# Floor-mounted six-axis robot arm for laser welding cells

## Who needs it and why
- We supply machine builders, who fit the arm into their own cells for laser welding of plastic parts.
- They need one arm that carries the welding head round a large workpiece, and also takes other tools.

## Goals
- Payload: 7 kg, tool included, at a reach of 1.8 m to the wrist centre
- Speed: 150°/s on the three main axes, 360°/s on the next two, 450°/s on the last
- Full turn about the base
- Repeatability: 0.1 mm
- Must withstand the payload at 3 g in a hard stop
- If control fails at full speed, each main axis must still come to a mechanical stop

## Limits
- Feet within 800 × 700 mm
- At most 500 kg with tool, for a 500 kg workshop hoist
- Joint positions must survive a one-day power cut without a reference run

## Must fit
- Floor: M16 bolts
- Tool flange: ISO 9409-1-40-4-M6
- Laser head: 3.9 kg, 640 mm long, with a 100 × 90 mm mounting face and three M6 threads
- Drive cabinet, supplied separately: 400 V motor supply, 24 V for brakes and electronics, RS-485. Its leads end in a 32-pole plug of size 16 B and a 12-pole M23 plug.

## Environment
- Indoor factory halls, with dust and occasional splashes
- Electrical parts inside the arm need protection from both

## Volume and cost
- 400 a year
- A middle-priced product: cost matters, but not ahead of accuracy
- Processes and suppliers are open

## Design

## What the brief asks of the joints

The hard stop puts 7 kg × 30 m/s² = 210 N on the tool flange. At full reach, 0.1 mm is only 0.055 mrad at the base. Accuracy therefore depends mainly on play in the gears, and torque on the weight carried far out.

## Keeping weight near the floor

1. **Links.** The lower arm is 855 mm long. The wrist centre lies 870 mm ahead of the elbow and 150 mm above it. With axis 3 at −60°, the wrist is 1,711 mm from the shoulder. The shoulder stands 100 mm ahead of axis 1, so the reach is 1,811 mm.

2. **Axis 3 motor at the shoulder.** A motor at the elbow would need no linkage. But its 12.8 kg would add 12.8 × 9.81 × 0.855 = 107 N m to axis 2, before its gearbox. I put it at the shoulder, where it turns a 215 mm crank, and a rod parallel to the lower arm moves the elbow.

3. **Wrist motors behind the elbow.** Two 3.4 kg motors at the wrist would load the elbow with 6.8 × 9.81 × 0.87 = 58 N m. Behind it they act as a counterweight. The price is two concentric shafts through the forearm.

4. **Materials.** Base, gear pan, turning frame, shoulder housings and crank are ductile iron. Lower arm, rod, elbow housing, forearm and wrist fork are aluminium A356.

5. **Shoulder offset.** The shoulder lies 80 mm right of axis 1, so that arm and rod pass the axis 1 motor. The lower arm leans back to the middle at the elbow.

## Taking the play out of the gears

6. **One gear set for three axes.** Bought cycloidal reducers would be smaller, but the brief has room to spare. A two-stage spur set serves axes 1 to 3 and is made 1,200 times a year. Its ratio is 140/14 × 144/12 = 120.

7. **Split output wheels.** The output mesh runs at fixed centres with 0.1 mm of backlash. Left alone, that gives 0.1/144 × 1,811 = 1.3 mm at the wrist. A narrow second wheel is therefore wound on by one tooth against four die springs: 4 × 36.8 N/mm × 5.3 mm × 0.122 m = 95 N m. Below that torque the mesh has no lost motion. Axis 4 has the same device with 27 N m.

8. **Adjustable meshes.** Motors float 0.6 mm in their pilots and are pushed into mesh to 0.04 mm of play. On axis 1 this leaves 0.04/87.5/12 × 1,811 = 0.07 mm at the wrist. Eccentric holders set the spur meshes inside the wrist.

## Torque, axis by axis

Masses are estimates until the first arm is weighed.

| Axis | Need | Drive, rated / peak |
|---|---|---|
| 1 | about 160 kg m² stretched; peak torque gives full speed in 0.25 s, rotor aside | 920 / 1,700 N m |
| 2 | about 740 N m level; 740 + 141 N × 0.855 m = about 860 with the payload at 3 g | 920 / 1,700 N m |
| 3 | about 200 N m level; 200 + 141 N × 0.935 m = about 330 with the payload at 3 g | 550 / 1,000 N m |
| 4 | 210 N × 65 mm = 14 N m at the flange, wrist bent | 40 / 80 N m |
| 5 | holds 7 kg up to 0.36 m from its axis at rated torque | 25 / 45 N m |
| 6 | holds 7 kg up to 0.14 m from its axis at rated torque | 10 / 18 N m |

9. **Motors.** Axes 1 to 3 have 2.5 kW motors: 8 N m × 120 = 960 N m before losses. The wrist axes have 0.4 kW motors, with ratios of 50, 50 and 28.

10. **Rod.** Its worst case is the end of travel, where the crank stands 64° from square: 1,000/(0.215 × cos 64°) = 10.6 kN. The spherical roller bearing in each eye is rated at 44 kN static. The shank, 52 × 22 mm, is cast without flutes: 52 × 22³/12 = 46,000 mm⁴, so it buckles at about π² × 70,000 × 46,000/855² = 43 kN. Flutes would save about 0.5 kg, but leave only 25 kN.

11. **Lower arm.** It is a box with 8 mm walls. At its service window the section modulus is about 111 cm³, so 1,700 N m gives 15 MPa. In a crash the stop's 60 kN at 140 mm from the axis gives 8,400 N m, or at most 76 MPa.

## A gearbox that turns about its own output shaft

12. **Axis 1.** Motor and gearbox ride on the turning frame, and the output shaft stands still. A crossed roller bearing of 210 × 380 × 40 mm carries the frame. The gearbox's own taper bearings also locate the shaft, so a rigid joint to the base would set the two against each other. A spun 2 mm steel membrane joins them: stiff in torsion, soft in tilt.

13. **Cables.** They rise through the hollow shaft in a nylon guide with a 39 mm bore. A free length of 1,095 mm takes the 180° each way, or 164° a metre.

## When control fails

14. **Stops.** On axis 1 a lug swings a lever against polyurethane rings, which leaves room for the full turn. Axes 2 and 3 end on soft aluminium sleeves that crush and are renewed. On axis 2 about 290 J at 60 kN needs 4.8 mm.

15. **Position memory.** Each motor has a brake and a resolver. A battery-backed board in the base counts their turns and its own hours on the battery, and comes out on a drawer.

## Making 400 a year

- **Large bodies:** sand-cast, then milled and bored. Dies of this size would not pay at 400 a year. The shapes need 1.5–2° of draft on most walls, 3 mm of stock on most machined faces, and cores for the rooms.
- **Gears:** 16MnCr5, turned, hobbed and case-hardened. A gear works grinds the flanks and supplies the bevel sets.
- **Shafts and pins:** mostly 42CrMo4, turned and ground on their seats.
- **Plates:** laser-cut.
- **Wrist motors' caps and deck cover:** moulded in PC-ABS, without slides.
- **Bought:** motors, bearings, seals, sockets, battery and laser head.

## Assembly and service

1. Build the turntable on a stand: main bearing, gear pan, axis 1 gears, frame and shoulder housings.
2. Lower it into the base; screw on membrane and clamp ring from below; fit the axis 1 motor from above.
3. Hang lower arm and crank between the housings; fit their gear sets, covers and motors.
4. Build wrist, forearm and elbow housing on the bench, then mount them on the elbow journals and pin the rod.
5. Fit harness, board and covers; fill with oil; calibrate with pins in the zero holes at each joint; mount the head on its 45° bracket.

Motors unbolt from outside. The harness is one piece and is changed in the workshop.

## Check against the brief

- **Reach 1.8 m:** met, 1,811 mm.
- **Payload 7 kg, and 3 g:** to be tested. By estimate the drives hold 3 g only while the payload's centre lies within 45/210 = 0.21 m of axis 5 and 18/210 = 0.086 m of axis 6.
- **Speeds:** met for each axis moving alone. 3,000 rpm gives 150°/s at 120:1 and 360°/s at 50:1; axis 6 needs 2,100 rpm. The motors of axes 3, 5 and 6 must also follow their neighbours, so some combined moves are slower.
- **Full turn:** met, ±180°.
- **Repeatability 0.1 mm:** not met by estimate. The motor mesh alone can use 0.07 mm. The meshes of axis 5 can add (0.04/64/5 + 0.04/18/5 + 0.02/37.5) × 65 = 0.07 mm at the flange, and more at the tool. Together that is over the limit, so the wrist needs closer or sprung meshes before the arm is tested.
- **Mechanical stops:** not met on axis 1 by estimate; to be tested on axes 2 and 3. A crash on axis 3 puts an estimated 23 kN on a rod that buckles at 43. A fluted one would buckle at 25, too near to trust, as the forearm would then drop. The axis 1 stop looks too weak: stretched, the arm brings 160 × 2.62²/2 = about 550 J. Even if the ring gave its whole 8 mm wall, that means 69 kN on average, and 69,000 × 10/785 = 880 MPa in its 20 mm pin. It needs a buffer with a longer stroke, and pins to suit.
- **Feet:** met, 723 × 600 mm.
- **Mass 500 kg:** met by estimate at 419 kg with tool. That is 9% over my own budget of 385 kg.
- **One-day power cut:** to be tested. 8.5 Ah/0.15 A = 57 h from a fresh battery. The hours add up over several cuts, so the 24 V supply should stay on at weekends. A third full day would still run it flat, so the board counts these hours and calls for a new battery 24 h before its tested life ends: at 57 − 24 = 33 by the rating, but sooner in use, as a lithium C cell gives less than its rated charge at 0.15 A. A one-day cut that begins just before the call is still covered, as 33 + 24 = 57 h. The battery must then be changed before the next cut, with the 24 V on and the 400 V off.
- **Floor bolts, flange and cabinet plugs:** met, with three 18.5 mm holes for M16, four M6 threads on a 40 mm circle, and sockets of 32 poles (16 B) and 12 poles (M23).
- **Laser head:** open. The bracket's 100 × 94 mm plate takes three M6 screws, but the brief names neither the places of the head's threads nor any holes for the plate's two 6 mm pins. The buyer must confirm the head's hole pattern; if it has no pin holes, the pins must go.
- **Dust and splashes:** to be tested. Weep holes leave the base open below, so the board is lacquered. Alone, the axis 4 motor's cap would be open where the motor's corners are cut back by 17 mm. A 2 mm aluminium plate under it, as wide as the cap, closes these gaps.
- **Cost:** not costed. Castings, gears and motors must be priced before release.

Other trade-offs:
- The cable loop in the base flexes at about 46 mm radius, where 61 is usual; the one at the shoulder at 40, where 49 is usual. Cable life needs a test. Worn cables could break the arm's earth and put 400 V on the arm, so both loops must be opened to the usual radius; the room for that has to be worked out.
- The long laser head cannot use the wrist's full travel, so the controller must keep it off the forearm.

## Tight cables and a weak stop

The model that follows still misses the usual radius in both cable loops, and its axis 1 stop looks too weak. Both hold up release, as either could hurt someone.

design.py (build123d, millimetres) builds the pieces and their assembly, and ends with product, the parts list, where each made piece names the folder of its shop programs. Part 1 of 5:

FILE: design.py
"""Six-axis industrial arm with a parallel rod to the elbow, 7 kg at 1.8 m, carrying a laser welding head."""

import contextlib
import functools
import math
from collections import defaultdict, namedtuple

from build123d import *


# An outline is a counter-clockwise list of corners (x, y, radius), joined by tangents; a negative radius is a hollow corner.
# A turned piece starts at a height; its outside and its bore are steps (diameter, end) or cones (diameter, diameter, end).
Turned = namedtuple("Turned", "start outside bore edge teeth", defaults=((), 0.5, None))
Gear = namedtuple("Gear", "module teeth start end backlash shift", defaults=(0,))
Split = namedtuple("Split", "teeth radius count web parting")
Bevel = namedtuple("Bevel", "module teeth mate width")
Ring = namedtuple("Ring", "bore outside width grams")
Key = namedtuple("Key", "width height length depth")
Nut = namedtuple("Nut", "standard thread flats height collar", defaults=(0,))
Cap = namedtuple("Cap", "outline height screws size seat")
Diamond = namedtuple("Diamond", "height land taper shank length grams")

# ---- Axes ------------------------------------------------------------------------------------------------------------
SHOULDER_HEIGHT, SHOULDER_AHEAD = 615, 100
LOWER_ARM, ELBOW_OFFSET, FOREARM, WRIST_TO_FLANGE = 855, 150, 870, 65
CRANK, CRANK_LAG = 215, 4  # the parallelogram's short side, and its angle to the forearm
# Axis 3 is measured against the lower arm. The ranges are those of the bare flange; the controller keeps a tool off the arm, and the wrist off base and floor.
POSE = {1: -50, 2: 28, 3: 4, 4: 15, 5: 80, 6: -22}
RANGE = {1: (-180, 180), 2: (-100, 110), 3: (-60, 65), 4: (-185, 185), 5: (-115, 115), 6: (-400, 400)}
SPEED = {1: 150, 2: 150, 3: 150, 4: 360, 5: 360, 6: 450}  # degrees a second; the motors then run at 3000 rpm, that of axis 6 at 2100
TORQUE = {1: (920, 1700), 2: (920, 1700), 3: (550, 1000), 4: (40, 80), 5: (25, 45), 6: (10, 18)}  # N m, rated and peak, as the drives limit them
PAYLOAD, ROBOT_GRAMS, TOOL_GRAMS = 7, 380000, 4800  # the tool's mass is an estimate, and counts toward the payload

# ---- Shop practice ---------------------------------------------------------------------------------------------------
DRAFT, STOCK = 1.5, 3  # sand castings
CAP_WALL, CAP_ROOT, CAP_WELL_WALL, SHUT_OFF = 3, 1.5, 2, 4  # mouldings; root: radius of inside corners; shut-off: draft where the mould's halves meet
SNUG, TIGHT, SHRINK, HEAVY = 0.01, 0.015, 0.02, 0.03  # interference: of either ring of a ball bearing, of a small cone or a hub, a shrunk wheel, a large cone
SLIP, PLAY = 0.03, 0.15  # clearance of a pilot, and of a large pilot
GRIP, CUP_GRIP, SEAL_OVERSIZE = 0.02, 0.05, 0.3  # of a bored N7 seat, of a large cup's ground P7 seat, and of a shaft seal's rubber
CHEEK_GRIP = 0.05  # oversize of what is pressed into a cast cheek: the fork's rings, and the rod's pin
# Backlash of a mesh, half of it off each gear. An output mesh runs at fixed centres, with 0.14 of centre distance in hand for run-out and heat,
# and its wheel's sprung half takes up the play. Motor, wrist and bevel meshes are set at assembly; a main motor's play is 0.04 mrad at its axis.
SPRUNG_MESH, SET_MESH, BEVEL_MESH = 0.1, 0.04, 0.02
ECCENTRIC, ECCENTRIC_STOCK = 0.15, 0.25  # throw of the holders that set the wrist's spur meshes, drawn in mid-range
MOTOR_FLOAT = 0.6  # of a motor's pilot: the motor is pushed into mesh, and then screwed tight
ZERO_HOLE = (3, 2)  # diameter, depth: one on each side of every joint; they line up at the axis's zero, and take the setting gauge's pins
LEAD_IN, PRESSURE_ANGLE, BEVEL_PRESSURE_ANGLE, RIM_UNDER_ROOT = 0.5, 20, 25, 0.2
PITCH = {3: 0.5, 4: 0.7, 5: 0.8, 6: 1, 8: 1.25, 10: 1.5, 12: 1.75, 16: 2}
CLEARANCE = {3: 3.4, 4: 4.5, 5: 5.5, 6: 6.6, 8: 9, 10: 11, 12: 13.5}
COUNTERBORE, COUNTERSINK = {4: 8, 5: 10, 6: 11, 8: 15, 10: 18, 12: 20}, {6: 13.44, 10: 22.4}

# ---- Standard parts --------------------------------------------------------------------------------------------------
# Cap screws are of class 12.9 and countersunk ones of 10.9; all are set with medium thread locker, as are plain nuts. Dowels are m6 in holes reamed H7.
CAP_HEAD = {3: (5.5, 2.5), 4: (7, 3), 5: (8.5, 4), 6: (10, 5), 8: (13, 6), 10: (16, 8), 12: (18, 10)}  # ISO 4762: head, key
NUTS = {"M6": Nut("ISO4032", 6, 10, 5.2), "M10": Nut("ISO4035", 10, 16, 5), "M16": Nut("ISO7040", 16, 24, 14.8, 4.8)}
WASHER, CLINCH_NUT = Ring(17, 30, 3, 11), Turned(-0.9, [(6.4, 0), (8.7, 2)], [(5, 2)], 0)
DOWEL_POSITION = 0.016  # diameter of the zone that a reamed hole's axis keeps to, where two or more round dowels go in at once
# DIN 6321 C, with heads g6 and shanks n6. Its two lands stand across the line to the round dowel, so it sets only the angle and leaves the holes' distance free.
DIAMOND_PINS = {6: Diamond(7, 1, 4, 4, 6, 1.4), 8: Diamond(10, 1.6, 6, 6, 9, 4)}
DIAMOND_PLAY, DIAMOND_GRIP, DIAMOND_LEAD, DIAMOND_FLANK = 0.01, 0.012, 15, 30
SHOULDER_SCREW = Turned(-11, [(6, 0), (8, 12), (13, 17.5)], edge=0)  # ISO 7379 8 x 12
DIE_SPRING, SPRING_RATE = Ring(5, 10, 25, 6), 36.8  # ISO 10243, extra heavy; N/mm
SHIM = 0.5  # nominal; each pack is measured and chosen at assembly, to give its pair of bearings their preload
SHIMS = {"20x28": Ring(20, 28, SHIM, 1.2), "30x42": Ring(30, 42, SHIM, 2.7), "35x45": Ring(35, 45, SHIM, 2.5), "80x85": Ring(80, 85, SHIM, 2.5),
         "100x120": Ring(100, 120, SHIM, 14)}  # DIN 988, but for the narrow 80 x 85
CIRCLIP, CIRCLIP_SLOT, CIRCLIP_GAP = Ring(45.6, 55, 2, 8.8), 2.15, 7.6  # DIN 472 52 x 2, in its groove
TUBE_CIRCLIP, TUBE_CIRCLIP_SLOT = Ring(40.7, 49.5, 1.75, 6.5), 1.85  # DIN 472 47 x 1.75
TAPER = {"32920": Ring(100, 140, 25, 1150), "32916": Ring(80, 110, 20, 550), "30206": Ring(30, 62, 17.25, 230), "30204": Ring(20, 47, 15.25, 120)}
CONE_RECESS = {"32920": 0, "32916": 0, "30206": 1.25, "30204": 1.25}  # of a cone's small end behind the back of its cup, ISO 355
CAGE_ROOM = {"32920": (131, 5), "30204": (40, 2)}  # diameter and depth that stay free for the cage behind a cup
BALL = {"6010": Ring(50, 80, 16, 260), "6007": Ring(35, 62, 14, 150), "6907": Ring(35, 55, 10, 75), "6807": Ring(35, 47, 7, 29), "6005": Ring(25, 47, 12, 80),
        "6004": Ring(20, 42, 12, 69), "6804": Ring(20, 32, 7, 18), "6902": Ring(15, 28, 7, 16), "6001": Ring(12, 28, 8, 22), "6901": Ring(12, 24, 6, 11)}
# The ball bearings are pressed on both rings, which takes 12 to 24 um of their radial clearance; so they are bought with more: C4, or for these C3.
LIGHTLY_PRESSED = ("6005", "6010")
ROLLER = {"22205": Ring(25, 52, 23, 260), "5902": Ring(15, 28, 18, 50)}  # static ratings 44 and 13.6 kN, for 10.6 and 2.3 kN at peak torque
ROLLER_KINDS = {"22205": "sealed spherical roller bearing BS2-2205-2RS", "5902": "needle roller and angular contact ball bearing NKIA 5902"}
BEARINGS, NEEDLE_BUSH = {**TAPER, **BALL, **ROLLER}, Ring(22, 28, 16, 24)
SEALS = {"100x120": Ring(100, 120, 12, 91), "100x120x8": Ring(100, 120, 8, 61), "42x62": Ring(42, 62, 7, 22), "37x47": Ring(37, 47, 4, 4),
         "25x42": Ring(25, 42, 7, 12), "12x30": Ring(12, 30, 7, 8)}  # DIN 3760; the 37 x 47 is of type G
V_RING, V_RING_BODY = Ring(430, 443, 8, 55), 5  # VL-450, drawn as fitted: stretched from a bore of 405
KEYS = {"10x8x32": Key(10, 8, 32, 5), "6x6x22": Key(6, 6, 22, 3.5), "5x5x20": Key(5, 5, 20, 3), "4x4x16": Key(4, 4, 16, 2.5),
        "4x4x10": Key(4, 4, 10, 2.5), "3x3x16": Key(3, 3, 16, 1.8)}  # DIN 6885
PLUG_THREAD, PLUG_PITCH, PLUG_LENGTH, PLUG_COLLAR, PLUG_SEAT = 16, 1.5, 12, (21, 3), 24  # DIN 908
SPOT_FACE = 2  # depth of a machined seat in a cast face
NIPPLE, NIPPLE_HEXAGON = Turned(-5.5, [(8, 3), (4.5, 7), (6.5, 10), (6.5, 4, 12)], edge=0), (9, 3)  # DIN 71412 A
O_RING_CORD, O_RING_GROOVE = 2, 2.8
SET_SCREW, PORT_PLUG = 6, (10, 1, 6)  # length of an M6; thread, pitch, length
CLIP_WIDTH, CLIP_BAND, CLIP_TAB, CLIP_REACH = 15, 2.5, 2, 10
BUNDLE, EARTH_RING = {1: 14, 2: 18, 3: 20, 6: 28}, 1  # the clip for the cables of so many motors; thickness of a ring terminal

# ---- Gear set of axes 1 to 3: z runs along the output axis from the case's inner face, x toward the motor ----
# The gearboxes are filled with oil for life, that of axis 1 to its upper bearing and the others to their axis; their joint faces are closed with anaerobic sealant.
OUTPUT_TEETH, PINION_TEETH = Gear(2, 144, 24, 64, SPRUNG_MESH, -0.4), Gear(2, 12, 23.25, 71, SPRUNG_MESH, 0.4)
INTERMEDIATE_TEETH, MOTOR_TEETH = Gear(1.25, 140, 72, 88, SET_MESH, -0.3), Gear(1.25, 14, -47, -27, SET_MESH, 0.3)
PINION_AT = OUTPUT_TEETH.module * (OUTPUT_TEETH.teeth + PINION_TEETH.teeth) / 2
MOTOR_AT = PINION_AT + MOTOR_TEETH.module * (INTERMEDIATE_TEETH.teeth + MOTOR_TEETH.teeth) / 2
CASE_FLOOR, CASE_BOSS, PINION_BOSS, MOTOR_SEAT = 8, 22, 20, 117
MAIN_BOSS_RADIUS, PINION_BOSS_RADIUS = 82, 34
SEAL_AT, MAIN_CONE_AT, OUTER_CONE_AT, SHAFT_END, SHAFT_WALL, SHAFT_TOP, SHAFT_FLANGE = -18, 90, 97, -44, 6, 127, (34, 47)
MAIN_CUP_BACK, PINION_CUP_BACK = MAIN_CONE_AT + TAPER["32920"].width, OUTER_CONE_AT + TAPER["30204"].width
TOP_SEAL_AT = MAIN_CUP_BACK + CAGE_ROOM["32920"][1] + SEALS["100x120x8"].width  # on axis 1, whose shaft comes out at both ends
SHAFT_SCREWS, WHEEL_SCREWS = (64, 8), (136, 8)  # circle, count
SHAFT_DOWELS, DOWEL_REACH = (82, 4, 0), 12  # they take the torque that the screws' friction leaves
CABLE_BORE, PILOT_DEPTH, WHEEL_WEB, WHEEL_RECESS, WHEEL_HOLES, INTERMEDIATE_HOLES = 46, 5, 58.5, 266, (210, 8, 45), (104, 6, 40)
OUTPUT_SHAFT = Turned(SHAFT_END, [(100 - SLIP, -2), (100 + HEAVY, 25), (112, SHAFT_FLANGE[0]), (156, SHAFT_FLANGE[1]), (112 + SHRINK, WHEEL_WEB + 1),
                                  (108, MAIN_CONE_AT - SHIM), (100 + HEAVY, SHAFT_TOP)], [(CABLE_BORE, SHAFT_WALL), (84, SHAFT_TOP)], 1)
OUTPUT_WHEEL = Turned(OUTPUT_TEETH.start, [(290.4, OUTPUT_TEETH.end)], [(WHEEL_RECESS, SHAFT_FLANGE[1]), (112, WHEEL_WEB), (WHEEL_RECESS, OUTPUT_TEETH.end)], teeth=OUTPUT_TEETH)
# The output wheels of axes 1 to 4 are split. Die springs lie half in the wheel and half in a narrow sprung wheel, which shoulder screws keep on it with 0.1 of play.
# That is wound on by one tooth, with a taper drift that is drawn once the pinion is in, and then presses on the pinion's idle flanks: with 95 N m, on axis 4 with 27.
# A split gives the teeth, the springs' circle and number, the wheel's web from the screws' heads to the springs, and the sprung wheel's face.
SPRUNG_TEETH = OUTPUT_TEETH._replace(start=OUTPUT_TEETH.end, end=70)
MAIN_SPLIT = Split(OUTPUT_TEETH, 122, 4, (SHAFT_FLANGE[1], WHEEL_WEB), 58.9)
SPRUNG_WHEEL = Turned(MAIN_SPLIT.parting, [(WHEEL_RECESS - 2 * SLIP, SPRUNG_TEETH.start), (290.4, SPRUNG_TEETH.end)], [(222, SPRUNG_TEETH.end)], teeth=SPRUNG_TEETH)
SPRING_POCKET, SPRING_SEAT, SCREW_SLOT, DRIFT_HOLE = 10.5, 5, 8.5, (8, 10)  # widths; the drift's hole: diameter, degrees from a screw
PINION_SHAFT = Turned(9, [(20 + TIGHT, 23.25), (29.6, 71), (20 + SHRINK, 111)], teeth=PINION_TEETH)
INTERMEDIATE_WHEEL = Turned(71, [(34, 72), (176.75, 88), (32, OUTER_CONE_AT - SHIM)], [(20, OUTER_CONE_AT - SHIM)], teeth=INTERMEDIATE_TEETH)
MOTOR_PINION = Turned(MOTOR_TEETH.start, [(20.75, MOTOR_TEETH.end), (14 + TIGHT, 0)], teeth=MOTOR_TEETH)  # the motor's shaft holds it up to 2 from its teeth
INTERMEDIATE_KEY_AT = 84

# ---- Servomotors: z runs from the seat into the motor --------------------------------------------------------------------
Motor = namedtuple("Motor", "square flange flange_thick length pilot circle screw bore key key_at nose hollow stator rotor core brake resolver")
MAIN_MOTOR = Motor(130, 134, 12, 209, 95, 165, 8, 14, "5x5x20", -12, 30, (-25, 0), (118, 30, 160), 70, (40, 150), (110, 168, 205), (52, 209, 234))
WRIST_MOTOR = Motor(90, 90, 8, 180, 50, 100, 6, 10, "3x3x16", 8, 18, (-3, 18), (70, 22, 125), 38, (30, 117), (66, 132, 168), (52, 180, 205))
MOTOR_CORNERS, MOTOR_PILOT_LENGTH, MOTOR_FLUTE, MOTOR_SEAL_STEP, MOTOR_GROOVE = 143, 3, 7, 5, 1.6
MOTOR_BOX, MOTOR_BOX_HEIGHT = [(-24, -27, 42), (74, -18, 50), (74, 18, 50), (-24, 27, 42)], 44
MAIN_SOCKETS, SOCKET_HEIGHT = {"power": (94, -20, 23), "signal": (94, 20, 12)}, 12  # x, y, diameter
WRIST_SOCKETS, SOCKET_BLOCK = {"power": (-16, 17), "signal": (16, 12)}, (26, 26, 60, 140)  # block: out, across, along, height

# ---- End stops of axes 1 to 3 ------------------------------------------------------------------------------
STOP_RING, STOP_HOLE = Ring(24, 40, 20, 19), 20
STOP_PIN = Turned(-28, [(STOP_HOLE + HEAVY, 0), (STOP_RING.bore - 0.1, STOP_RING.width + 0.2), (32, 23)])
# The frame's lug swings a lever on the base to either side, so that axis 1 has a full turn before the lever meets a ring.
STOP_LEVER, STOP_PIVOT, STOP_OVERRUN, STOP_RING_AT = (19, 13, 112), (0, 255), 1, 55  # lever: eye's radius, half width, length; degrees past the range; along the lever
STOP_LEVER_NECK = (23, 20, 10)
STOP_SHELF, STOP_SHELF_LEVELS, STOP_SEAT, STOP_RIBS = (160, 104, 22, (0, 260)), (194, 228), (180, 94, 9, (0, 281)), ((50, 58), (215, 270))
ARM_STOP_AT, ARM_STOP_GAP, ARM_LUG, SLEEVE_HEIGHT = 140, 0.5, (104, 160, 44, 34), 19  # lug: from, to, width, height over the hub
CRUSH_SLEEVE, SLEEVE_SCREW_SEAT = Turned(0, [(27, 25)]), 12
# The housing's lugs are drawn with x along the arm at its end, and y beyond the sleeve.
HOUSING_LUG, HOUSING_LUG_ROOT = [(60, 6 - STOCK, 6), (152, 6 - STOCK, 6), (128, 36, 10), (30, 20, 10)], 30
LUG_FACE, LUG_FACE_FLOOR = (80, 24, 10, (150, -12)), 4
# A second lug, on the arm's left flank, runs round the crank's disc between two horns, and ends axis 3. Its sleeves are thinner, so that they yield before the rod does.
CRANK_STOP_AT, CRANK_LUG = 164, (152, 178, 36, -41)  # lug: from, to, width, foot of its machined flanks
CRANK_SLEEVE, CRANK_SLEEVE_SEAT = Turned(0, [(20, 20)]), 6
CRANK_HORN, HORN_FACE = [(100, 6 - STOCK, 6), (170, 6 - STOCK, 6), (170, 12, 6), (100, 60, 6)], (70, 24, 8, (181, -12))  # drawn as the housing's lugs are

# ---- Base: y points forward ------------------------------------------------------------------------------------------
BASE_RIM, BASE_SHOULDER, BASE_TOP, BASE_WALL, BASE_DRAFT = 12, 245, 250, 7, 2  # the V-ring sits on the neck between shoulder and top
BASE_OUTLINE = [(-220, -373, 20), (220, -373, 20), (0, 0, 240)]
BASE_SLOPE = ((-391, 75), (-235, BASE_TOP))
FLOOR_BOLTS, FLOOR_HOLE = [(-266, -170), (266, -170), (0, 285)], 18.5
BOLT_WELL = (36, 16)  # it takes the socket wrench, and sinks the washer and head of a side bolt under the drawer's way
FOOT_TOP, FOOT_EDGE, SIDE_FOOT, FRONT_FOOT = 40, 300, 130, (124, 330)
GUSSET, GUSSET_TOP = (-135, -30, 12), 116  # from, to, length of its ridge
GUSSET_POCKET = (268, (44, 76, -78), (42, 18, -53), 86)  # x, sole and roof (width, length, y), height
PADS = [(50, 76, 14), (50, 76, 14), (120, 76, 14)]
LEDGE, LEDGE_HOLE, WELL_RADIUS, LEDGE_SEAT = (117, 141), 158, 227, 192
SLEW, SLEW_PITCH, SLEW_ROLLER = Ring(210, 380, 40, 21300), 297.3, 16  # crossed rollers
SLEW_INNER_SCREWS, SLEW_OUTER_SCREWS = (240, 16), (350, 16)
GUTTER_FLOOR, GUTTER_DRAIN, DRAIN_ANGLES, WELL_MOUTH = 128, (10, 24), (50, 130), 208  # the gutter round the bearing drains outward, through the front wall
BOTTOM_THICK, BOTTOM_BOSS, BOTTOM_SCREWS = 3, 21, [(-220, -373), (220, -373), (224, -80), (112, 194), (-112, 194), (-224, -80)]
GASKET, BOTTOM_GASKET, WEEP_HOLE, WEEP_HOLES = 2, (3, 13, 12), 4, [(0, 205), (-190, -350), (190, -350)]  # the bottom one: its two insets, its ears
SOCKET_PLATE_AT, SOCKET_PLATE, SOCKET_WINDOW = (-230, 101), (174, 112, 3), (152, 88)  # on the left flank
FLANK_SCREWS = (-81, 0, 81), (-81, -10, 60)  # along the upper and lower edge of socket plate and hatch; none stands beside a floor bolt
POWER_SOCKET, SIGNAL_SOCKET = (19, -24, 113, 43, 29), (56, 24, 26, 24)  # place, size, height; both stand behind the floor bolt
POWER_CUTOUT, POWER_HOLES, POWER_INSERT = (82, 35), (103, 32), (78, 33)  # bulkhead housing of size 16 B, EN 175301-801
EARTH_BAR, EARTH_BAR_AT, EARTH_BAR_SCREWS, EARTH_WAYS = (104, 10, 9), (-18, 27), [(-46, 0), (46, 0)], (10, 8, 4)  # ways: count, pitch, bore
MEMBRANE_THICK, MEMBRANE_CROWN, MEMBRANE_RIM, MEMBRANE_BEND, MEMBRANE_FOLD = 2, 92, 188, 8, (126, 12, 3)  # fold: radius, half width, depth
CLAMP_RING, HUB_THREAD = Turned(0, [(100, 12)], [(CABLE_BORE, 12)], 1), 23
RIM_RING = (158, 191, 10)  # radii, thickness: it spreads each main bearing screw's 65 kN on the membrane to under 140 MPa
CABLE_GUIDE, GUIDE_SEAT, GUIDE_DRAFT = (-70, 39, 3, 26, 83.5), 3, 1  # its lower end, bore, wall, height of its bell, and rim
EARTH_STUD, TOOTHED_WASHER = (106, -40), Ring(6.4, 11, 0.7, 0.4)  # beside the socket plate, in a countersink masked from paint
HATCH_AT, HATCH, HATCH_WINDOW = (-255, 84), (174, 82, 4), (150, 58)  # on the right flank: board and battery come out on it
SHELF, SHELF_AT, SHELF_LIP, SHELF_FLANGE = (310, 104, 2), (-15, -14), 12, 24  # length, width, thickness; x runs toward the hatch
SHELF_SCREWS, SHELF_EARTH, SHELF_RELIEF = [(-32, 16), (32, 16)], (0, 15), 8
BOARD, BOARD_AT, BOARD_POST, BOARD_POST_SHANK = (190, 90, 1.6), (-115, 0), 12, 4.2
BOARD_HOLES = [(-90, -40), (0, -40), (90, -40), (-90, 40), (0, 27), (90, 40)]
RESOLVER_SOCKETS, BATTERY, SOCKET_TAIL = {axis: 28 * (axis - 3.5) for axis in POSE}, (26, 50), 18
BASE_CLIP, BATTERY_CLIP = (BUNDLE[6], -130, -110, 110), (BATTERY[0], -280, -27, 0)  # bundle, x, y, direction

# ---- Turning frame: x points forward, y to the left ------------------------------------------------------------------
AXIS1_CASE = 195  # height of the gear set
AXIS1_TRAIN = 157  # direction of its motor, which stands some 50 further left than it might, so that the rod passes it
PAN_UNDER, PAN_JOINT, DECK_CEILING, DECK_TOP, DECK_PAD = 253, 263, 310, 320, 323
DECK_OUTLINE = [(0, 0, 225), (-260, 164, 28), (-352, 28, 14), (-352, -28, 14), (-251, -96, -25), (-150, -266, 20), (84, -266, 20)]
DECK_WALL, DECK_BOSS, DECK_SCREW_SEAT, HOUSING_BOLT_SEAT = 10, 13, 309, 300
DECK_SCREWS = [(122, -166), (196, -70), (208, 0), (160, 133), (115, 174), (0, 208), (-118, 196), (-205, 184), (-324, 80), (-330, -37), (-208, -104), (-180, -190)]
LOBE_SCREWS = [(-163, -240), (-122, -270), (-36, -270), (22, -270), (99, -244), (55, -174), (-60, -172)]  # from below, round the right housing's bolts
DECK_DOWELS = [(171, -118), (-160, 190)]  # a round one, and a diamond pin
SEAL_TRACK, SLEW_BOSS, SLEW_THREAD = (212, 224.5), (11, 21), 23  # the V-ring's track: radii; bosses over the main bearing's blind holes: radius, top
DECK_PLUGS = [(150, -105), (-270, -38)]  # filler, and vent while filling
# A slot runs behind each upper cup and out through its boss, away from the tooth load, so that the air can leave and the oil rise into the bearing.
OIL_SLOT, OIL_SLOT_WAYS = (8, 2), {"32920": (45, 54, 82), "30204": (222, 12, 52)}  # width, depth behind the cup; direction, from, to
STOP_LUG = (-355, 18, 64, 232, 6)  # place, length, width, underside, corner
TUB, TUB_WALL, PAN_FOOT, PAN_FOOT_RADIUS, PAN_SPIGOT = [(0, 0, 160), (PINION_AT, 0, 40)], 9, -14, 138, 6
DECK_COVER = Cap([(-48, 4, 16), (-86, -6, -16), (-206, -38, 16), (-206, -66, 16), (-150, -100, 16), (20, -100, 16), (84, -46, 16), (64, 4, 16)], 37,
                 [(-206, -52), (-60, -100), (75, -22)], 5, 3)
TRUNK_WAY, TRUNK_CLIP_AT, TRUNK_MOUTH = -50, 76, (45, 65, 4.5)
DECK_CLIPS = {"right": (BUNDLE[1], 108, -204, -70), "front": (BUNDLE[2], 168, 0, 90), "left": (BUNDLE[1], -146, 182, 190)}  # bundle, x, y, direction

# ---- Shoulder housings and covers: x forward and y up from axis 2, z outward -------------------------------------------
SHOULDER_SIDE, SHOULDER_GAP = -80, 276  # the shoulder lies right of axis 1, so that arm and rod pass the axis 1 motor
SHOULDER_TRAIN, HOUSING_JOINT, HOUSING_FOOT, PEDESTAL_THICK = 229, 66, DECK_PAD - SHOULDER_HEIGHT, 36
HOUSING_OUTLINE = [(0, 0, 185), (-242, -108, 20), (-242, -235, 20), (-205, -275.5, 20), (-17, -275.5, 20)]
HOUSING_INNER_FACE = [(0, 0, 154), (-221, -120, 17), (-221, -235, 17), (-198, -277.5, 17), (-24, -277.5, 17)]
HOUSING_WALL, HOUSING_SUMP, COVER_SCREW_BOSS = (4, 9), -257, 12.5  # wall: inside the inner face, at the joint
PEDESTAL_POCKET = [(0, -112, 15), (-40, -112, 15), (-110, -222, 15), (-70, -222, 15)]
PEDESTAL = [(0, 0, 80), (-92, -54, -12), (-100, -88, 12), (-192, -282.4, 12), (-21, -282.4, 12)]
LIFTING_LUG = (30, 230, 32, 211, 14)  # width, top, inner face, hole's height, hole
HOUSING_BOLTS = [(-182, -18), (-24, -18), (-195, 45), (-107, 45), (-24, 45)]  # x, z
HOUSING_DOWELS = [(-165, 45), (-50, 45)]  # a round one, and a diamond pin
HOUSING_PLUGS = [(-150, -225, -PEDESTAL_THICK), (-76, -218, -PEDESTAL_THICK), (118, 0, 0)]  # two drains, and the oil level
RISER_AT, RISER_POST = (-19, -185), 60
COVER_OUTLINE = [(0, 0, 185), (-242, -108, 20), (-242, -235, 20), (-205, -271, 20), (-14, -271, 20)]
COVER_VAULT = [(81, 93), (168, 93), (167, 98), (100, 122), (82, 122)]
COVER_DOMES = [(67, 93), (67, 112), (63, 112), (63, 128), (90, 134), (90, 158)], [(20, 93), (20, 119), (37, 124), (37, 147)]  # over the two bearings
COVER_CEILING, COVER_FACE, COVER_CONE, COVER_DISC, COVER_BOSS = 93, 102, (181, 102, 130), (100, 166), (46, 155)
COVER_SCREWS = [(158, -57), (152, 71), (57, 158), (-71, 152), (-158, 60), (-204, -29), (-244, -115), (-228, -250), (-80, -273), (12, -244), (90, -154)]
COVER_SEAT = (184, 156, 174)  # the motor's seat: from the axis, length, width
COVER_SCREW_SEAT, COVER_DOWELS = 91, [(168, 8), (-224, -70)]  # a round one, and a diamond pin
COVER_FILLER, COVER_PLUG = (97, 164, 147), (-15, -142, 110)  # on the disc's rim: seat's radius, angle, z; for oil samples: x, y, seat
COVER_CLIP_SCREW = (-30, -256)

# ---- Lower arm: z runs from axis 2 to axis 3 ---------------------------------------------------------------------------
ARM_SECTIONS = [(0, -50, 84, -176, -48), (150, -50, 84, -176, -48), (680, -50, 84, -95, 50), (LOWER_ARM, -50, 50, -95, 82)]  # z, back, front, right, left
ARM_WALL, ARM_CORNER = 8, 12
HUB_RADIUS, HUB_FLATS, HUB_RIGHT, HUB_LEFT, HUB_SLOT = 100, 194, -179, -45, (-138, -80, 70)  # flats for the risers and the vise
LUG_BACKING = [(HUB_RIGHT, 0), (HUB_SLOT[0], 0), (HUB_SLOT[0], HUB_SLOT[2]), (-148, ARM_LUG[1]), (HUB_RIGHT, 200)]  # the hub's cheek runs on under the stop lug: y, z
LUG_RIB = [(-72, CRANK_LUG[0]), (HUB_LEFT, 110), (-36, 214), (-72, CRANK_LUG[1])]  # it ties the crank's stop lug to the front and back wall
EYE_RADIUS, EYE_FACE, EYE_SLOT = 42, 98, (-55, 62, 838)
THIRD_BEARING_AT, THIRD_BEARING_FLOAT = -64, 1
CARRIER = Turned(-67, [(110, HUB_LEFT)], [(70, THIRD_BEARING_AT), (80 - SNUG, HUB_LEFT)])
CARRIER_RECESS, CARRIER_SCREWS = 111, (95, 4)
ARM_COVER, ARM_COVER_AT, ARM_WINDOW, ARM_COVER_SCREWS = (84, 220, 8), (-108, 232, -8), (56, 170), (66, 198)  # at: y, z, lean
ARM_CLIP, ARM_EARTH = (12, -100, 235), (66, 24)
ELBOW_CONE_BACK, GREASE_WAY = 90, (8, 112)  # each elbow bearing lies behind a lip seal, and is greased through its journal
GREASE_OUTLET, OUTLET_AT, OUTLET_BOSS = (3, 18), 89, (5, -48)  # old grease leaves between cup and seal: diameter, depth; from the middle; radius, face
JOURNAL = Turned(73, [(30 + TIGHT, ELBOW_CONE_BACK + SHIM), (42 - SLIP, 120), (96, 132), (16, 153)])
JOURNAL_SCREWS, JOURNAL_SCREW_SEAT, JOURNAL_RECESS = (72, 6), 125.5, 97

# ---- Crank and rod: z runs to the left along axis 2 --------------------------------------------------------------------
CRANK_DISC, CRANK_FACES, CRANK_HUB, CRANK_RECESS = 148, (-42, -18), (58, 19), (66, 138, 16)
CRANK_LEVER = [(0, 0, 80), (CRANK, 0, 36)]
CRANK_HOLES = [(-73, 73), (-73, -73), (40, -95), (150, 0), (40, 95)]  # for the fixture
ROD_EYE, ROD_SHANK, ROD_THICK = 36, 26, 32
ROD_SHOULDER, ROD_SHANK_THICK, ROD_FACE = 46, 22, ROD_EYE - 2
ROD_CLEARANCE, STOP_GIVE = 4, 1.5  # to the deck and its cover, with the arm laid back and pressed so many degrees into its stop
ROD_HOLES = [(x, y) for x in (100, LOWER_ARM - 100) for y in (-12, 12)]  # for the fixture
ROD_BEARING = ROLLER["22205"]
CRANK_SEATS, CRANK_SEAT = (CRANK_FACES[0] + SPOT_FACE, -17.5), 36  # machined faces for the pin's washer and spacer
CRANK_PIN = Turned(-66, [(16, -41), (13, -37), (20 - SLIP, -10.5), (25 + SNUG, ROD_BEARING.width / 2), (32, ROD_THICK / 2)])
CRANK_PIN_SOCKET = (10, 8, 11)  # a hexagon key holds the pin against its nut: flats, depth, depth drilled
CRANK_SPACER = Turned(CRANK_SEATS[1], [(32, -ROD_BEARING.width / 2)], [(20.2, -ROD_BEARING.width / 2)])
# Pin and spacer are each pressed into a cheek of the elbow, and one M12 draws them together on the bearing's inner ring: one beam, built in at both ends.
ROD_PIN_SEAT, ROD_PIN_BODY, ROD_PIN_END, ROD_PAD, ROD_PAD_RADIUS = 35, 34.5, 119, 95, 26  # the pads stand inside the cheeks
ROD_PIN = Turned(-ROD_PIN_END, [(ROD_PIN_SEAT + CHEEK_GRIP, -ROD_PAD), (ROD_PIN_SEAT + CHEEK_GRIP, ROD_PIN_BODY, 3 - ROD_PAD), (ROD_PIN_BODY, -ROD_BEARING.width / 2),
                                (25 + SNUG, ROD_BEARING.width / 2 - 0.5), (25 - SNUG, 37)])
ROD_SCREW_SEAT, ROD_PIN_THREAD = 99, 21
ROD_SPACER = Turned(ROD_BEARING.width / 2, [(ROD_PIN_BODY, ROD_PAD - 3), (ROD_PIN_BODY, ROD_PIN_SEAT + CHEEK_GRIP, ROD_PAD), (ROD_PIN_SEAT + CHEEK_GRIP, ROD_PIN_END)],
                    [(25, 38), (CLEARANCE[12], ROD_SCREW_SEAT), (COUNTERBORE[12], ROD_PIN_END)])

# ---- Elbow housing: x runs along axis 4. Its gear case is drawn with z along axis 4, x to the left and y up -------------
# The gear case is filled with fluid grease through its plug, and a lip seal between the two long shafts keeps that out of the forearm.
# The wrist is packed with stiff grease through its side covers, and has an O-ring to the tube. Covers and motor flange go on with anaerobic sealant.
LONG_PINION_TEETH, AXIS4_WHEEL_TEETH = Gear(0.8, 16, -48, -34, SET_MESH), Gear(0.8, 128, -28, -18, SET_MESH)
AXIS4_PINION_TEETH, TUBE_TEETH = Gear(1.5, 20, -60, -34, SPRUNG_MESH), Gear(1.5, 125, -48, -36.1, SPRUNG_MESH)
SHORT_PINION_TEETH, AXIS5_WHEEL_TEETH, AXIS6_WHEEL_TEETH = Gear(0.8, 22, -30, -16, SET_MESH), Gear(0.8, 160, -124, -114, SET_MESH), Gear(0.8, 154, -142, -132, SET_MESH)
AXIS4_PINION_AT = TUBE_TEETH.module * (TUBE_TEETH.teeth + AXIS4_PINION_TEETH.teeth) / 2
AXIS4_MOTOR_AT = AXIS4_PINION_AT + AXIS4_WHEEL_TEETH.module * (AXIS4_WHEEL_TEETH.teeth + LONG_PINION_TEETH.teeth) / 2
PACK_MOTOR_AT = AXIS5_WHEEL_TEETH.module * (AXIS5_WHEEL_TEETH.teeth + LONG_PINION_TEETH.teeth) / 2
PACK_ROLL, PACK_SEAT, AXIS4_SEAT, GEAR_JOINT, GEAR_FLOOR = 35, -160, 18, -75, -14
AXIS4_SEAT_EDGE, CASE_PLUG = -120.5, (60, 42)
PACK_MOTORS = {5: PACK_ROLL + 135, 6: PACK_ROLL + 225}
GEAR_CASE = [(0, 4, 137), (-140, 50, 75), (-166, 0, 56)]
GEAR_ROOM = [(0, 15, 117), (-140, 50, 66), (-166, 0, 47)]
GEAR_SUMP, GEAR_SUMP_FROM = [(0, 24, 106), (-140, 50, 64), (-166, 0, 45)], -34
GEAR_CASE_SCREWS = [(-162, 109), (-203, 60), (-194, -36)]
PACK_SCREW_RADIUS, PACK_SCREW_ANGLES, PACK_SCREW_SEAT, BULGE_SCREW_SEAT = 117, (0, 50, 100, 219, 320), -122, -93
GEAR_CASE_DOWELS = [(30, 114), (-120, 116)]  # a round one, and a diamond pin
MOTOR_FLANGE_PLATE, PACK_RINGS, PACK_ROOM, PACK_FLOOR = -100, ((131, -138), (127.5, PACK_SEAT)), 120, -145  # the floor keeps the motors' screw holes blind
BARREL, BARREL_END = [(0, 75), (150, 75), (160, 80)], 200  # x, radius
BARREL_CORE, CASE_SCREW_BOSS = [(14, 50), (26, 64), (145, 64), (157, 50)], 17
CHEEK = [(0, -150, 83), (125, -60, 13), (-48, -60, 13), (-88, -88, -22), (-214.5, -165, 41)]
CHEEK_INSIDE, CHEEK_OUTSIDE, JOURNAL_SEAT = 100, 118, 120
CHEEK_BOSS, CHEEK_COLLAR = (36, 121), (53, 131)  # round the rod pin, and round the journal: radius, face
KEYHOLE = [(-30, -145, 16), (-44, -62, 6), (-52, -62, 6), (-88, -88, -26), (-105, -124, 6), (-105, -146, 6)]  # the rib from the journal's collar rearward, and up to the gear case
FORK_GAP = [(150, -79), (2, -79), (2, -96), (-22, -102), (-82, -137), (-82, -95), (-285, -95), (-285, -260), (150, -260)]
CABLE_SLOT, BARREL_CLIP, CASE_CLIP = (6, 62, 44, 100), (26, 79), (-50, 28)
TUBE_SPINDLE = Turned(-73, [(75, -59), (72, -55), (80 + HEAVY, 8), (80 + HEAVY, 77, 14), (77, 157), (77, 80 + HEAVY, 163), (80 + HEAVY, 185), (100, 204), (170, 220), (110 - SLIP, 225)],
                      [(62 - SNUG, -59), (58, 50), (50, 102), (58, 225)], 1)
REAR_CUP_AT, FRONT_CUP_AT, BARREL_SEAL_AT, TUBE_KEY_AT = 6, 165, 199, -35
LOCKNUT = (75, 2, 98, 14)  # thread, pitch, outside, width: it pulls wheel, cones and spacer up solid, so that the shims alone set the preload
CONE_SPACER = Turned(REAR_CUP_AT + SHIM, [(85, FRONT_CUP_AT)], [(81, FRONT_CUP_AT)], 0)  # tube 85 x 2, which stays inside the cages
TUBE_WHEEL = Turned(-58, [(100 - SLIP, TUBE_TEETH.start), (190.5, TUBE_TEETH.end), (100, -18), (92, GEAR_FLOOR)], [(80, GEAR_FLOOR)], teeth=TUBE_TEETH)
AXIS4_SPLIT, AXIS4_SPRUNG_TEETH = Split(TUBE_TEETH, 70, 3, (TUBE_TEETH.end, TUBE_TEETH.start), TUBE_TEETH.start), TUBE_TEETH._replace(start=-57, end=TUBE_TEETH.start)
AXIS4_SPRUNG_WHEEL = Turned(AXIS4_SPRUNG_TEETH.start, [(190.5, TUBE_TEETH.start)], [(100, TUBE_TEETH.start)], teeth=AXIS4_SPRUNG_TEETH)
TUBE_WHEEL_HOLES = (140, 6, 25)  # in both halves; they also take the drift
AXIS4_PINION_SHAFT = Turned(-81, [(12 + SNUG, -75), (16, -60), (33, -34), (15 + SHRINK, -14), (12 + SNUG, -6)], teeth=AXIS4_PINION_TEETH)
AXIS4_WHEEL = Turned(-34, [(28, -28), (104, -18), (28, -16)], [(15, -16)], teeth=AXIS4_WHEEL_TEETH)
LONG_PINION = Turned(-48, [(14.4, -34), (10 + TIGHT, 18)], teeth=LONG_PINION_TEETH)
SHORT_PINION = Turned(-30, [(19.2, -16), (10 + TIGHT, 18)], teeth=SHORT_PINION_TEETH)
AXIS5_WHEEL = Turned(-124, [(129.6, -114), (42, -73), (35 + SNUG, -59)], [(SEALS["12x30"].outside, -117), (25, -59)], teeth=AXIS5_WHEEL_TEETH)
OUTER_SHAFT, INNER_SHAFT = (25, 17, -116, 689, SNUG), (12, 0, -148, 712, SNUG)  # outside, bore, from, to, oversize of the front seat
INNER_SHAFT_FLOAT = 0.7  # to a shoulder in its wheel: shaft and wheel keep each other's bearings in their seats
AXIS6_WHEEL = Turned(-153, [(20 + SNUG, -146), (24, -142), (124.8, -132), (24, -126)], [(10, INNER_SHAFT[2] - INNER_SHAFT_FLOAT), (12, -126)], teeth=AXIS6_WHEEL_TEETH)
OUTER_KEYS, INNER_KEYS, AXIS4_KEY_AT, LONG_SHAFT_SEAT = (-104, 683), (-137, 698), -24.5, 32
MOTOR_REAR_SCREWS, PACK_PLATE_THICK = [(26, 26), (-26, -26)], 6
PACK_COVER = Cap([(58, 58, 48), (-58, 58, 48), (-58, -58, 48), (58, -58, 48)], 39, [(90, 0), (0, 90), (0, -90)], 4, 3)
AXIS4_CAP = Cap([(38, 38, 9), (-38, 38, 9), (-38, -99, 9), (38, -99, 9)], 48, MOTOR_REAR_SCREWS, 5, 3)
AXIS4_CAP_RIB = (-43.5, 1.8, 0.5)  # place, thickness at its root, draft
AXIS4_PLATE, AXIS4_PLATE_THICK = [(38, 38, 9), (-38, 38, 9), (-47, -45, 0), (47, -45, 0)], 2  # under the cap, down to its rib

# ---- Forearm and wrist: x runs along axis 4, the tube's from the elbow and the wrist's from its centre, y along axis 5 ----
TUBE_START, TUBE_END, TUBE_RADIUS, TUBE_FLATS, TUBE_BORE, TUBE_WALL = 220, 710, 67, 120, 104, 6
TUBE_FLANGE, TUBE_SCREWS, TUBE_SCREW_SEAT, TUBE_WALL_AT, TUBE_POCKET = (170, 14), (152, 8), 12, (651, 674), 112
TUBE_CIRCLIP_AT = 669  # it keeps the outer shaft's bearing in the tube's wall
TUBE_BEARING_AT = TUBE_CIRCLIP_AT - BALL["6005"].width
WRIST_SCREWS = [(y, z) for y in (-16, 16) for z in (-59.5, 59.5)]
WRIST_DOWELS, WRIST_DOWEL_DEPTH, WRIST_CORD, WRIST_CORD_SEAT = [(0, -62.5), (0, 62.5)], 9, 1.5, 2.1  # the second is a diamond pin; the O-ring lies in the tube's chamfer
FORK_START, FORK_COLLAR, FORK_SPIGOT, FORK_NOSE = TUBE_END - FOREARM, -146, 4, (51, 57)  # nose: radius at the sides, in the middle
FORK_SLOT, FORK_SLOT_FLOOR, FORK_CHANNEL, WRIST_ROOM = 51, -60, 54, 80
FORK_POCKET, FORK_POCKET_FLOOR = [(-34, 26, 5), (34, 26, 5), (14, 36, 10), (-14, 36, 10)], -70
WRIST_TEETH = Gear(1, 36, 0, 12, SET_MESH)
WRIST_PINION_AT = WRIST_TEETH.module * WRIST_TEETH.teeth
WRIST_GEAR, OUTER_SHAFT_GEAR = Turned(0, [(38, 12)], [(12, 12)], 0.3, WRIST_TEETH), Turned(0, [(38, 12)], [(25 - SNUG, 12)], 0.3, WRIST_TEETH)
WRIST_GEAR_AT = {5: -193, 6: -178}
HOLDER_SEAT, HOLDER_ROOM = 34, 1  # room: before the holder and its bearing, in the fork's bore
HOLDER = Turned(-164, [(HOLDER_SEAT - SLIP, -64)], [(28 - SNUG, -157), (25, -82), (28 - SNUG, -64)], 0.7)
# With the wrist on the tube, a pin through a port in the fork's flank levers each holder by its ring of holes:
# round, to set its spur mesh, and along, to set its bevel pinion. The set screw then locks it
HOLDER_SCREW_AT, HOLDER_PORT_AT, HOLDER_HOLES, HOLDER_HOLE, HOLDER_DOT, PINION_HOLE = -110, -130, 18, (3, 2), (1.5, 1), 18
BEVEL_PINION, BEVEL_WHEEL = Bevel(1.25, 12, 60, 10), Bevel(1.25, 60, 12, 10)
IDLER_BEVEL, SPINDLE_BEVEL = Bevel(1.5, 25, 20, 7), Bevel(1.5, 20, 25, 7)
SIDE_COVER = Turned(52, [(WRIST_ROOM - SLIP, 60), (102, 68), (102, 96, 71)], [(55 - SNUG, 64), (49, 66), (0, 71)])
SIDE_COVER_SCREWS, SIDE_COVER_SEAT = (89, 4), 65
TILT_RADIUS, TILT_WIDTH, TILT_NOSE, TILT_ROOM, TILT_RECESS = 47, 50.4, (54, 25), 40.5, (62, 18.5)
# The tilt housing and its two bolted trunnions are one axle, in two bearings 93 apart. The idler has two bearings of its own. Heights along axis 5
TILT_SEAL_AT, TILT_BEARING_AT, NEEDLE_BUSH_AT, WHEEL_HUB, WHEEL_BEARING_AT = 26, 30.5, 19.5, (40, 64), 54
TRUNNION_FLANGE = (TILT_RECESS[0] - SLIP, TILT_WIDTH / 2)
TRUNNION = Turned(TILT_RECESS[1], [TRUNNION_FLANGE, (37, 32), (28, WHEEL_HUB[0] - SHIM), (20 + SHRINK, WHEEL_HUB[1])])
HOLLOW_TRUNNION = Turned(TILT_RECESS[1], [TRUNNION_FLANGE, (37, TILT_BEARING_AT), (35 + SNUG, 38.5)], [(NEEDLE_BUSH.outside - GRIP, 38.5)], 0.3)
TRUNNION_SCREWS, TRUNNION_SCREW_SEAT, TRUNNION_DOWELS = (45, 26), 21, (52, 2, 0)
CHEEK_RING_SEAT, PINION_NOTCH = (76, 37), (26.8, 19, 27)  # seat: bore, shoulder; notch: from the axis, width, floor
CHEEK_RING = Turned(FORK_SLOT / 2, [(CHEEK_RING_SEAT[0] + CHEEK_GRIP, CHEEK_RING_SEAT[1]), (79.6, 39.5)], [(47, 37.5), (43.5, 39.5)], 0.3)  # the cheek closes its bore by 0.025

# The bevel wheels' shrink fits hold 100 N m and the spindle bevel's 50. At rated torque the keys alone would bear 63 MPa (axis 5), 31 and 93 (axis 6).
BEVEL_KEY_AT, SPINDLE_KEY_AT, SPINDLE_HUB = sum(WHEEL_HUB) / 2, -21.5, (12.5, 30)
FLANGE_SPINDLE = Turned(-45, [(10, -37.8), (7.8, -35.3), (12 + SNUG, -SPINDLE_HUB[1]), (12 + SHRINK, -SPINDLE_HUB[0]), (16, 34), (20 + SNUG, 46), (25, 56),
                              (50 - SLIP, WRIST_TO_FLANGE)], [(0, 61), (25, WRIST_TO_FLANGE)])  # ISO 9409-1-40-4-M6
FLANGE_SCREWS, SPINDLE_BEARINGS = (40, 4), (-38, 34)

# ---- Wiring: net and colour, from pin 1 onward --------------------------------------------------------------
MOTOR_CORES = [("U{}", "black"), ("V{}", "brown"), ("W{}", "grey"), ("PE", "green-yellow"), ("BRAKE{}", "red"), ("BRAKE_0V", "blue")]
MOTOR_CABLES = (0.34, 0.75)  # mm2, to a wrist motor and to a main one
RESOLVER_CORES = [("EXC_P{1}", "white"), ("EXC_N{1}", "brown"), ("SIN{0}", "green"), ("MID", "yellow"), ("COS{0}", "grey"), ("MID", "pink"), ("PTC{0}", "blue"), ("GND", "red"),
                  ("SCREEN", "black")]  # the last is the screen's sleeved drain wire
EXCITER = {axis: 1 if axis <= 3 else 2 for axis in POSE}
LINK_CORES = [("+24V", "brown"), ("GND", "white"), ("LINK_A", "green"), ("LINK_B", "yellow"), ("SCREEN", "black")]
COIL = [(168, 180, 27), (160, 135, 27), (150, 90, 27), (138, 45, 27), (120, 0, 28), (88, -40, 38), (35, -65, 70)]  # a free turn in the base takes up axis 1: radius, angle, z
TAILS = {1: (145, 165, 113), 2: (130, 115, 96), 3: (120, 145, 106), 4: (120, 95, 110), 5: (130, 130, 140), 6: (145, 135, 115)}  # to board, resolver, motor

# ---- Tool: the head is drawn with x along its beam -----------------------------------------------------------------------
ADAPTER = Turned(-3, [(25 - SLIP, 0), (50, 13), (50, 68, 33), (68, 40)], [(12, 40)])
ADAPTER_SCREW_SEAT, MOUNT_SCREW_SEAT, MOUNT_SCREWS = 22, 20, [(0, 14), (0, -14)]
MOUNT_DOWELS, HEAD_DOWELS, TOOL_DOWEL_DEPTH = [(14, 0), (-14, 0)], [(40, 0), (-40, 35)], 10  # the head's second is a diamond pin
MOUNT_DISC = Turned(40, [(76, 50)], [(12, 50)], 1)
MOUNT_FACE, MOUNT_ANGLE, MOUNT_AT, MOUNT_POST = 50, 45, (-30, -25, 78), 44
HEAD, HEAD_PLATE, HEAD_SCREWS = (100, 90, 90), (100, 94, 10), [(40, 35), (40, -35), (-15, 35)]
COLLIMATOR = Turned(-410, [(28, -215), (66, -208), (80, -150), (76, -112), (82, -72), (64, 50), (80, 58), (72, 68), (76, 78), (70, 88)], edge=1)
NOZZLE = Turned(88, [(68, 3, 232)], [(40, 1.5, 232)], 0)


# ======================================================================================================================
# Features
# ======================================================================================================================
LOW = (Align.CENTER, Align.CENTER, Align.MIN)
SLOPE = math.tan(math.radians(DRAFT))
ALONG_X, ALONG_Y = Plane.YZ, Plane.ZX  # planes whose normal is x and y


def polar(radius, angle):
    return radius * math.cos(math.radians(angle)), radius * math.sin(math.radians(angle))


def bolt_circle(diameter, count, start=None, at=(0, 0)):
    """Evenly spaced points, the first half a step from x unless start says otherwise."""
    first = 180 / count if start is None else start
    return [(at[0] + x, at[1] + y) for x, y in (polar(diameter / 2, first + 360 * k / count) for k in range(count))]


def corners(width, height):
    return [(x * width / 2, y * height / 2) for x in (-1, 1) for y in (-1, 1)]


def outline(circles, grow=0):
    """The face inside tangents and arcs round a list of corners."""
    circles = [(x, y, r + grow if r else 0) for x, y, r in circles]
    tangents = []
    for (x0, y0, r0), (x1, y1, r1) in zip(circles, circles[1:] + circles[:1]):
        normal = math.atan2(y1 - y0, x1 - x0) - math.acos((r0 - r1) / math.hypot(x1 - x0, y1 - y0))
        way = Vector(math.cos(normal), math.sin(normal))
        tangents.append((Vector(x0, y0) + way * r0, Vector(x1, y1) + way * r1))
    edges = []
    for (start, end), (onward, _) in zip(tangents, tangents[1:] + tangents[:1]):
        edges.append(Edge.make_line(start, end))
        if (onward - end).length > 1e-6:
            edges.append(Edge.make_tangent_arc(end, end - start, onward))
    return Face(Wire(edges))


def oblong(width, height, radius, at=(0, 0), angle=0):
    """The corners of a rounded rectangle."""
    points = [Vector(x * (width / 2 - radius), y * (height / 2 - radius)).rotate(Axis.Z, angle) for x, y in ((1, 1), (-1, 1), (-1, -1), (1, -1))]
    return [(at[0] + p.X, at[1] + p.Y, radius) for p in points]


def polygon(points):
    return Face(Wire.make_polygon([Vector(*p) for p in points]))


def prism(face, start, end, draft=0, on=Plane.XY, mode=Mode.ADD, edge=0):
    """An extrusion from start to end, narrowing by the draft, its far edge rounded."""
    with BuildPart(mode=Mode.PRIVATE) as body:
        extrude(face if face.normal_at().Z > 0 else -face, abs(end - start), taper=draft)
        if edge:
            fillet(body.faces().sort_by(Axis.Z)[-1].edges(), edge)
    add(on.offset(start).location * (body.part if end > start else body.part.mirror(Plane.XY)), mode=mode)


def boss(radius, start, end, at=((0, 0),), on=Plane.XY, mode=Mode.ADD, draft=DRAFT):
    """Round bosses that narrow from start to end."""
    tip = radius - abs(end - start) * math.tan(math.radians(draft))
    way = on.z_dir * math.copysign(1, end - start)
    add([Solid.make_cone(radius, tip, abs(end - start), Plane(on.from_local_coords((x, y, start)), x_dir=on.x_dir, z_dir=way)) for x, y in at], mode=mode)


def rod(diameter, start, end, at=((0, 0),), on=Plane.XY, mode=Mode.ADD):
    add([Solid.make_cylinder(diameter / 2, abs(end - start), Plane(on.from_local_coords((x, y, min(start, end))), x_dir=on.x_dir, z_dir=on.z_dir)) for x, y in at], mode=mode)


def bore(diameter, start, end, at=((0, 0),), on=Plane.XY, lead_in=0):
    """Holes from their mouth at start to end."""
    rod(diameter, start, end, at, on, Mode.SUBTRACT)
    if lead_in:
        boss(diameter / 2 + lead_in, start, start + math.copysign(lead_in, end - start), at, on, Mode.SUBTRACT, 45)


def drill(diameter, depth, planes):
    """Blind holes that end in the drill's point, one down from each plane."""
    r = diameter / 2
    for plane in planes:
        spin([(0, 1), (r, 1), (r, -depth), (0, -depth - 0.6 * r)], plane, Mode.SUBTRACT)


def outward(radius, angle, z):
    """The plane that touches a cylinder about z."""
    return Plane((*polar(radius, angle), z), z_dir=(*polar(1, angle), 0))


def tap_drill(size, pitch=None):
    return round(size - (pitch or PITCH[size]), 1)


def tap(size, start, end, at, on=Plane.XY):
    """Blind tapped holes, the core drilled three pitches deeper."""
    bore(size, start, end, at, on)
    bore(tap_drill(size), end, end + math.copysign(3 * PITCH[size], end - start), at, on)


def counterbore(size, start, seat, end, at, on=Plane.XY):
    bore(COUNTERBORE[size], start, seat, at, on)
    bore(CLEARANCE[size], seat, end, at, on)


def countersink(size, start, end, at):
    bore(CLEARANCE[size], start, end, at, lead_in=(COUNTERSINK[size] - CLEARANCE[size]) / 2)


def band(radii, start, end, mode=Mode.ADD):
    """A flat ring about z."""
    spin([(radii[0], start), (radii[1], start), (radii[1], end), (radii[0], end)], mode=mode)


def block(x, y, z, mode=Mode.ADD):
    """A box between two values on each axis."""
    add(Solid.make_box(*(abs(b - a) for a, b in (x, y, z)), Plane((min(x), min(y), min(z)))), mode=mode)


def draft_ends(start, end, half, on=Plane.XY):
    """Trims a body to ends that fall away from its parting; the plane has x along the body and y across the parting."""
    lean = half * SLOPE
    prism(polygon([(start - lean, 0), (start, -half), (end, -half), (end + lean, 0), (end, half), (start, half)]), -1000, 1000, on=on, mode=Mode.INTERSECT)


def face_off(level, way, on=Plane.XY):
    """Takes off the stock beyond a machined face."""
    rod(2000, level, level + 20 * way, on=on, mode=Mode.SUBTRACT)


def spin(points, on=Plane.XY, mode=Mode.ADD):
    """A body of revolution about the plane's normal, from (radius, height) points."""
    face = on.location * polygon([(r, 0, z) for r, z in points])
    add(Solid.revolve(face, 360, Axis(on.origin, on.z_dir)), mode=mode)


def contours(piece):
    """The outside and the bore of a turned piece as (radius, height) points, with every outer corner chamfered."""
    def run(steps):
        points, z = [], piece.start
        for *diameters, end in steps:
            points += [p for p in ((diameters[0] / 2, z), (diameters[-1] / 2, end)) if p not in points[-1:]]
            z = end
        return points

    outside = run(piece.outside)
    loop = outside + run(piece.bore or [(0, outside[-1][1])])[::-1]
    sides, tip = ([], []), piece.teeth and max(outside)[0]
    for k, point in enumerate(loop):
        here = Vector(point)
        back, ahead = Vector(loop[k - 1]) - here, Vector(loop[(k + 1) % len(loop)]) - here
        size = min(piece.edge, 0.4 * back.length, 0.4 * ahead.length)
        outer_corner = 0 < point[0] != tip and size >= 0.2 and ahead.normalized().cross(back.normalized()).Z > 0.99
        cut = [here + way.normalized() * size for way in (back, ahead)] if outer_corner else [here]
        sides[k >= len(outside)].extend((round(p.X, 4), round(p.Y, 4)) for p in cut)
    return sides[0], sides[1][::-1]


def turn(piece, on=Plane.XY):
    """A turned body; a gear's is drawn up to the rim that carries its teeth."""
    outside, inside = contours(piece)
    if piece.teeth:
        outside = [(min(r, root_radius(piece.teeth) - RIM_UNDER_ROOT), z) for r, z in outside]
    spin(outside + inside[::-1], on)


def tooth_angle(module, teeth, radius, backlash, shift=0, pressure=PRESSURE_ANGLE):
    """Half the angle, in radians, that an involute tooth spans at a radius."""
    pitch, pressure = module * teeth / 2, math.radians(pressure)
    there = math.acos(min(1, pitch * math.cos(pressure) / radius))
    thickness = module * (math.pi / 2 + 2 * shift * math.tan(pressure)) - backlash / 2
    return thickness / (2 * pitch) + math.tan(pressure) - pressure - math.tan(there) + there


def root_radius(gear):
    return gear.module * (gear.teeth / 2 + gear.shift - 1.25)


def add_teeth(gear):
    """A rim of involute spur teeth, one of them on x."""
    root = root_radius(gear)
    foot, tip = max(root, gear.module * gear.teeth / 2 * math.cos(math.radians(PRESSURE_ANGLE))), root + 2.25 * gear.module
    flank = [(r, math.degrees(tooth_angle(gear.module, gear.teeth, r, gear.backlash, gear.shift))) for r in (root, foot, (foot + tip) / 2, tip)]
    step, edges = 360 / gear.teeth, []
    for k in range(gear.teeth):
        up, down = ([Vector(polar(r, k * step + side * angle)) for r, angle in flank] for side in (-1, 1))
        edges += [Edge.make_three_point_arc(*up[1:]), Edge.make_line(up[3], down[3]), Edge.make_three_point_arc(*down[1:]),
                  Edge.make_line(down[0], polar(root, (k + 1) * step - flank[0][1]))]
        edges += [Edge.make_line(*side[:2]) for side in (up, down) if foot > root]
    rim = Face(Wire.combine(edges)[0], [Wire.make_circle(root - RIM_UNDER_ROOT)])
    add(Pos(0, 0, gear.start) * Solid.extrude(rim, (0, 0, gear.end - gear.start)))


def bevel_gear(gear, hub):
    """A straight bevel gear with its apex at the origin and a tooth on x; hub is its back, as (radius, height) points toward the axis."""
    cone = math.atan2(gear.teeth, gear.mate)
    slant = gear.module * math.hypot(gear.teeth, gear.mate) / 2
    virtual, toe = gear.teeth / math.cos(cone), 1 - gear.width / slant

    def heel(height):
        return slant * math.sin(cone) + height * math.cos(cone), slant * math.cos(cone) - height * math.sin(cone)

    root, under = heel(-1.25 * gear.module), heel(-1.8 * gear.module)
    front, back = toe - 0.01, 1.01
    spin([(0, under[1] * front), *((r * f, z * f) for (r, z), f in ((under, front), (root, front), (root, back), (under, back))), *hub])
    flank = []
    for height in (gear.module * h for h in (-1.4, -0.3, 0.35, 1)):
        radius, z = heel(height)
        arc = gear.module * virtual / 2 + height
        flank.append((radius, math.degrees(tooth_angle(gear.module, virtual, arc, BEVEL_MESH, pressure=BEVEL_PRESSURE_ANGLE) * arc / radius), z))
    if virtual > 200:
        flank = flank[::3]
    section = [Vector(*polar(r, -a), z) for r, a, z in flank] + [Vector(*polar(r, a), z) for r, a, z in flank[::-1]]
    near, far = ([p * (f * slant / p.dot(Vector(math.sin(cone), 0, math.cos(cone)))) for p in section] for f in (toe, 1))
    sides = [[near[k - 1], near[k], far[k], far[k - 1]] for k in range(len(section))]
    tooth = Solid(Shell([Face(Wire.make_polygon(points)) for points in (near, far, *sides)]))
    return [Rot(0, 0, k * 360 / gear.teeth) * tooth for k in range(gear.teeth)]


def o_ring_groove(ring, face, floor, on=Plane.XY):
    inner, outer = ((ring + O_RING_CORD + side * O_RING_GROOVE) / 2 for side in (-1, 1))
    spin([(inner, face), (outer, face), (outer, floor), (inner, floor)], on, Mode.SUBTRACT)


def key_outline(key, at=0):
    half = (key.length - key.width) / 2
    return outline([(0, at - half, key.width / 2), (0, at + half, key.width / 2)])
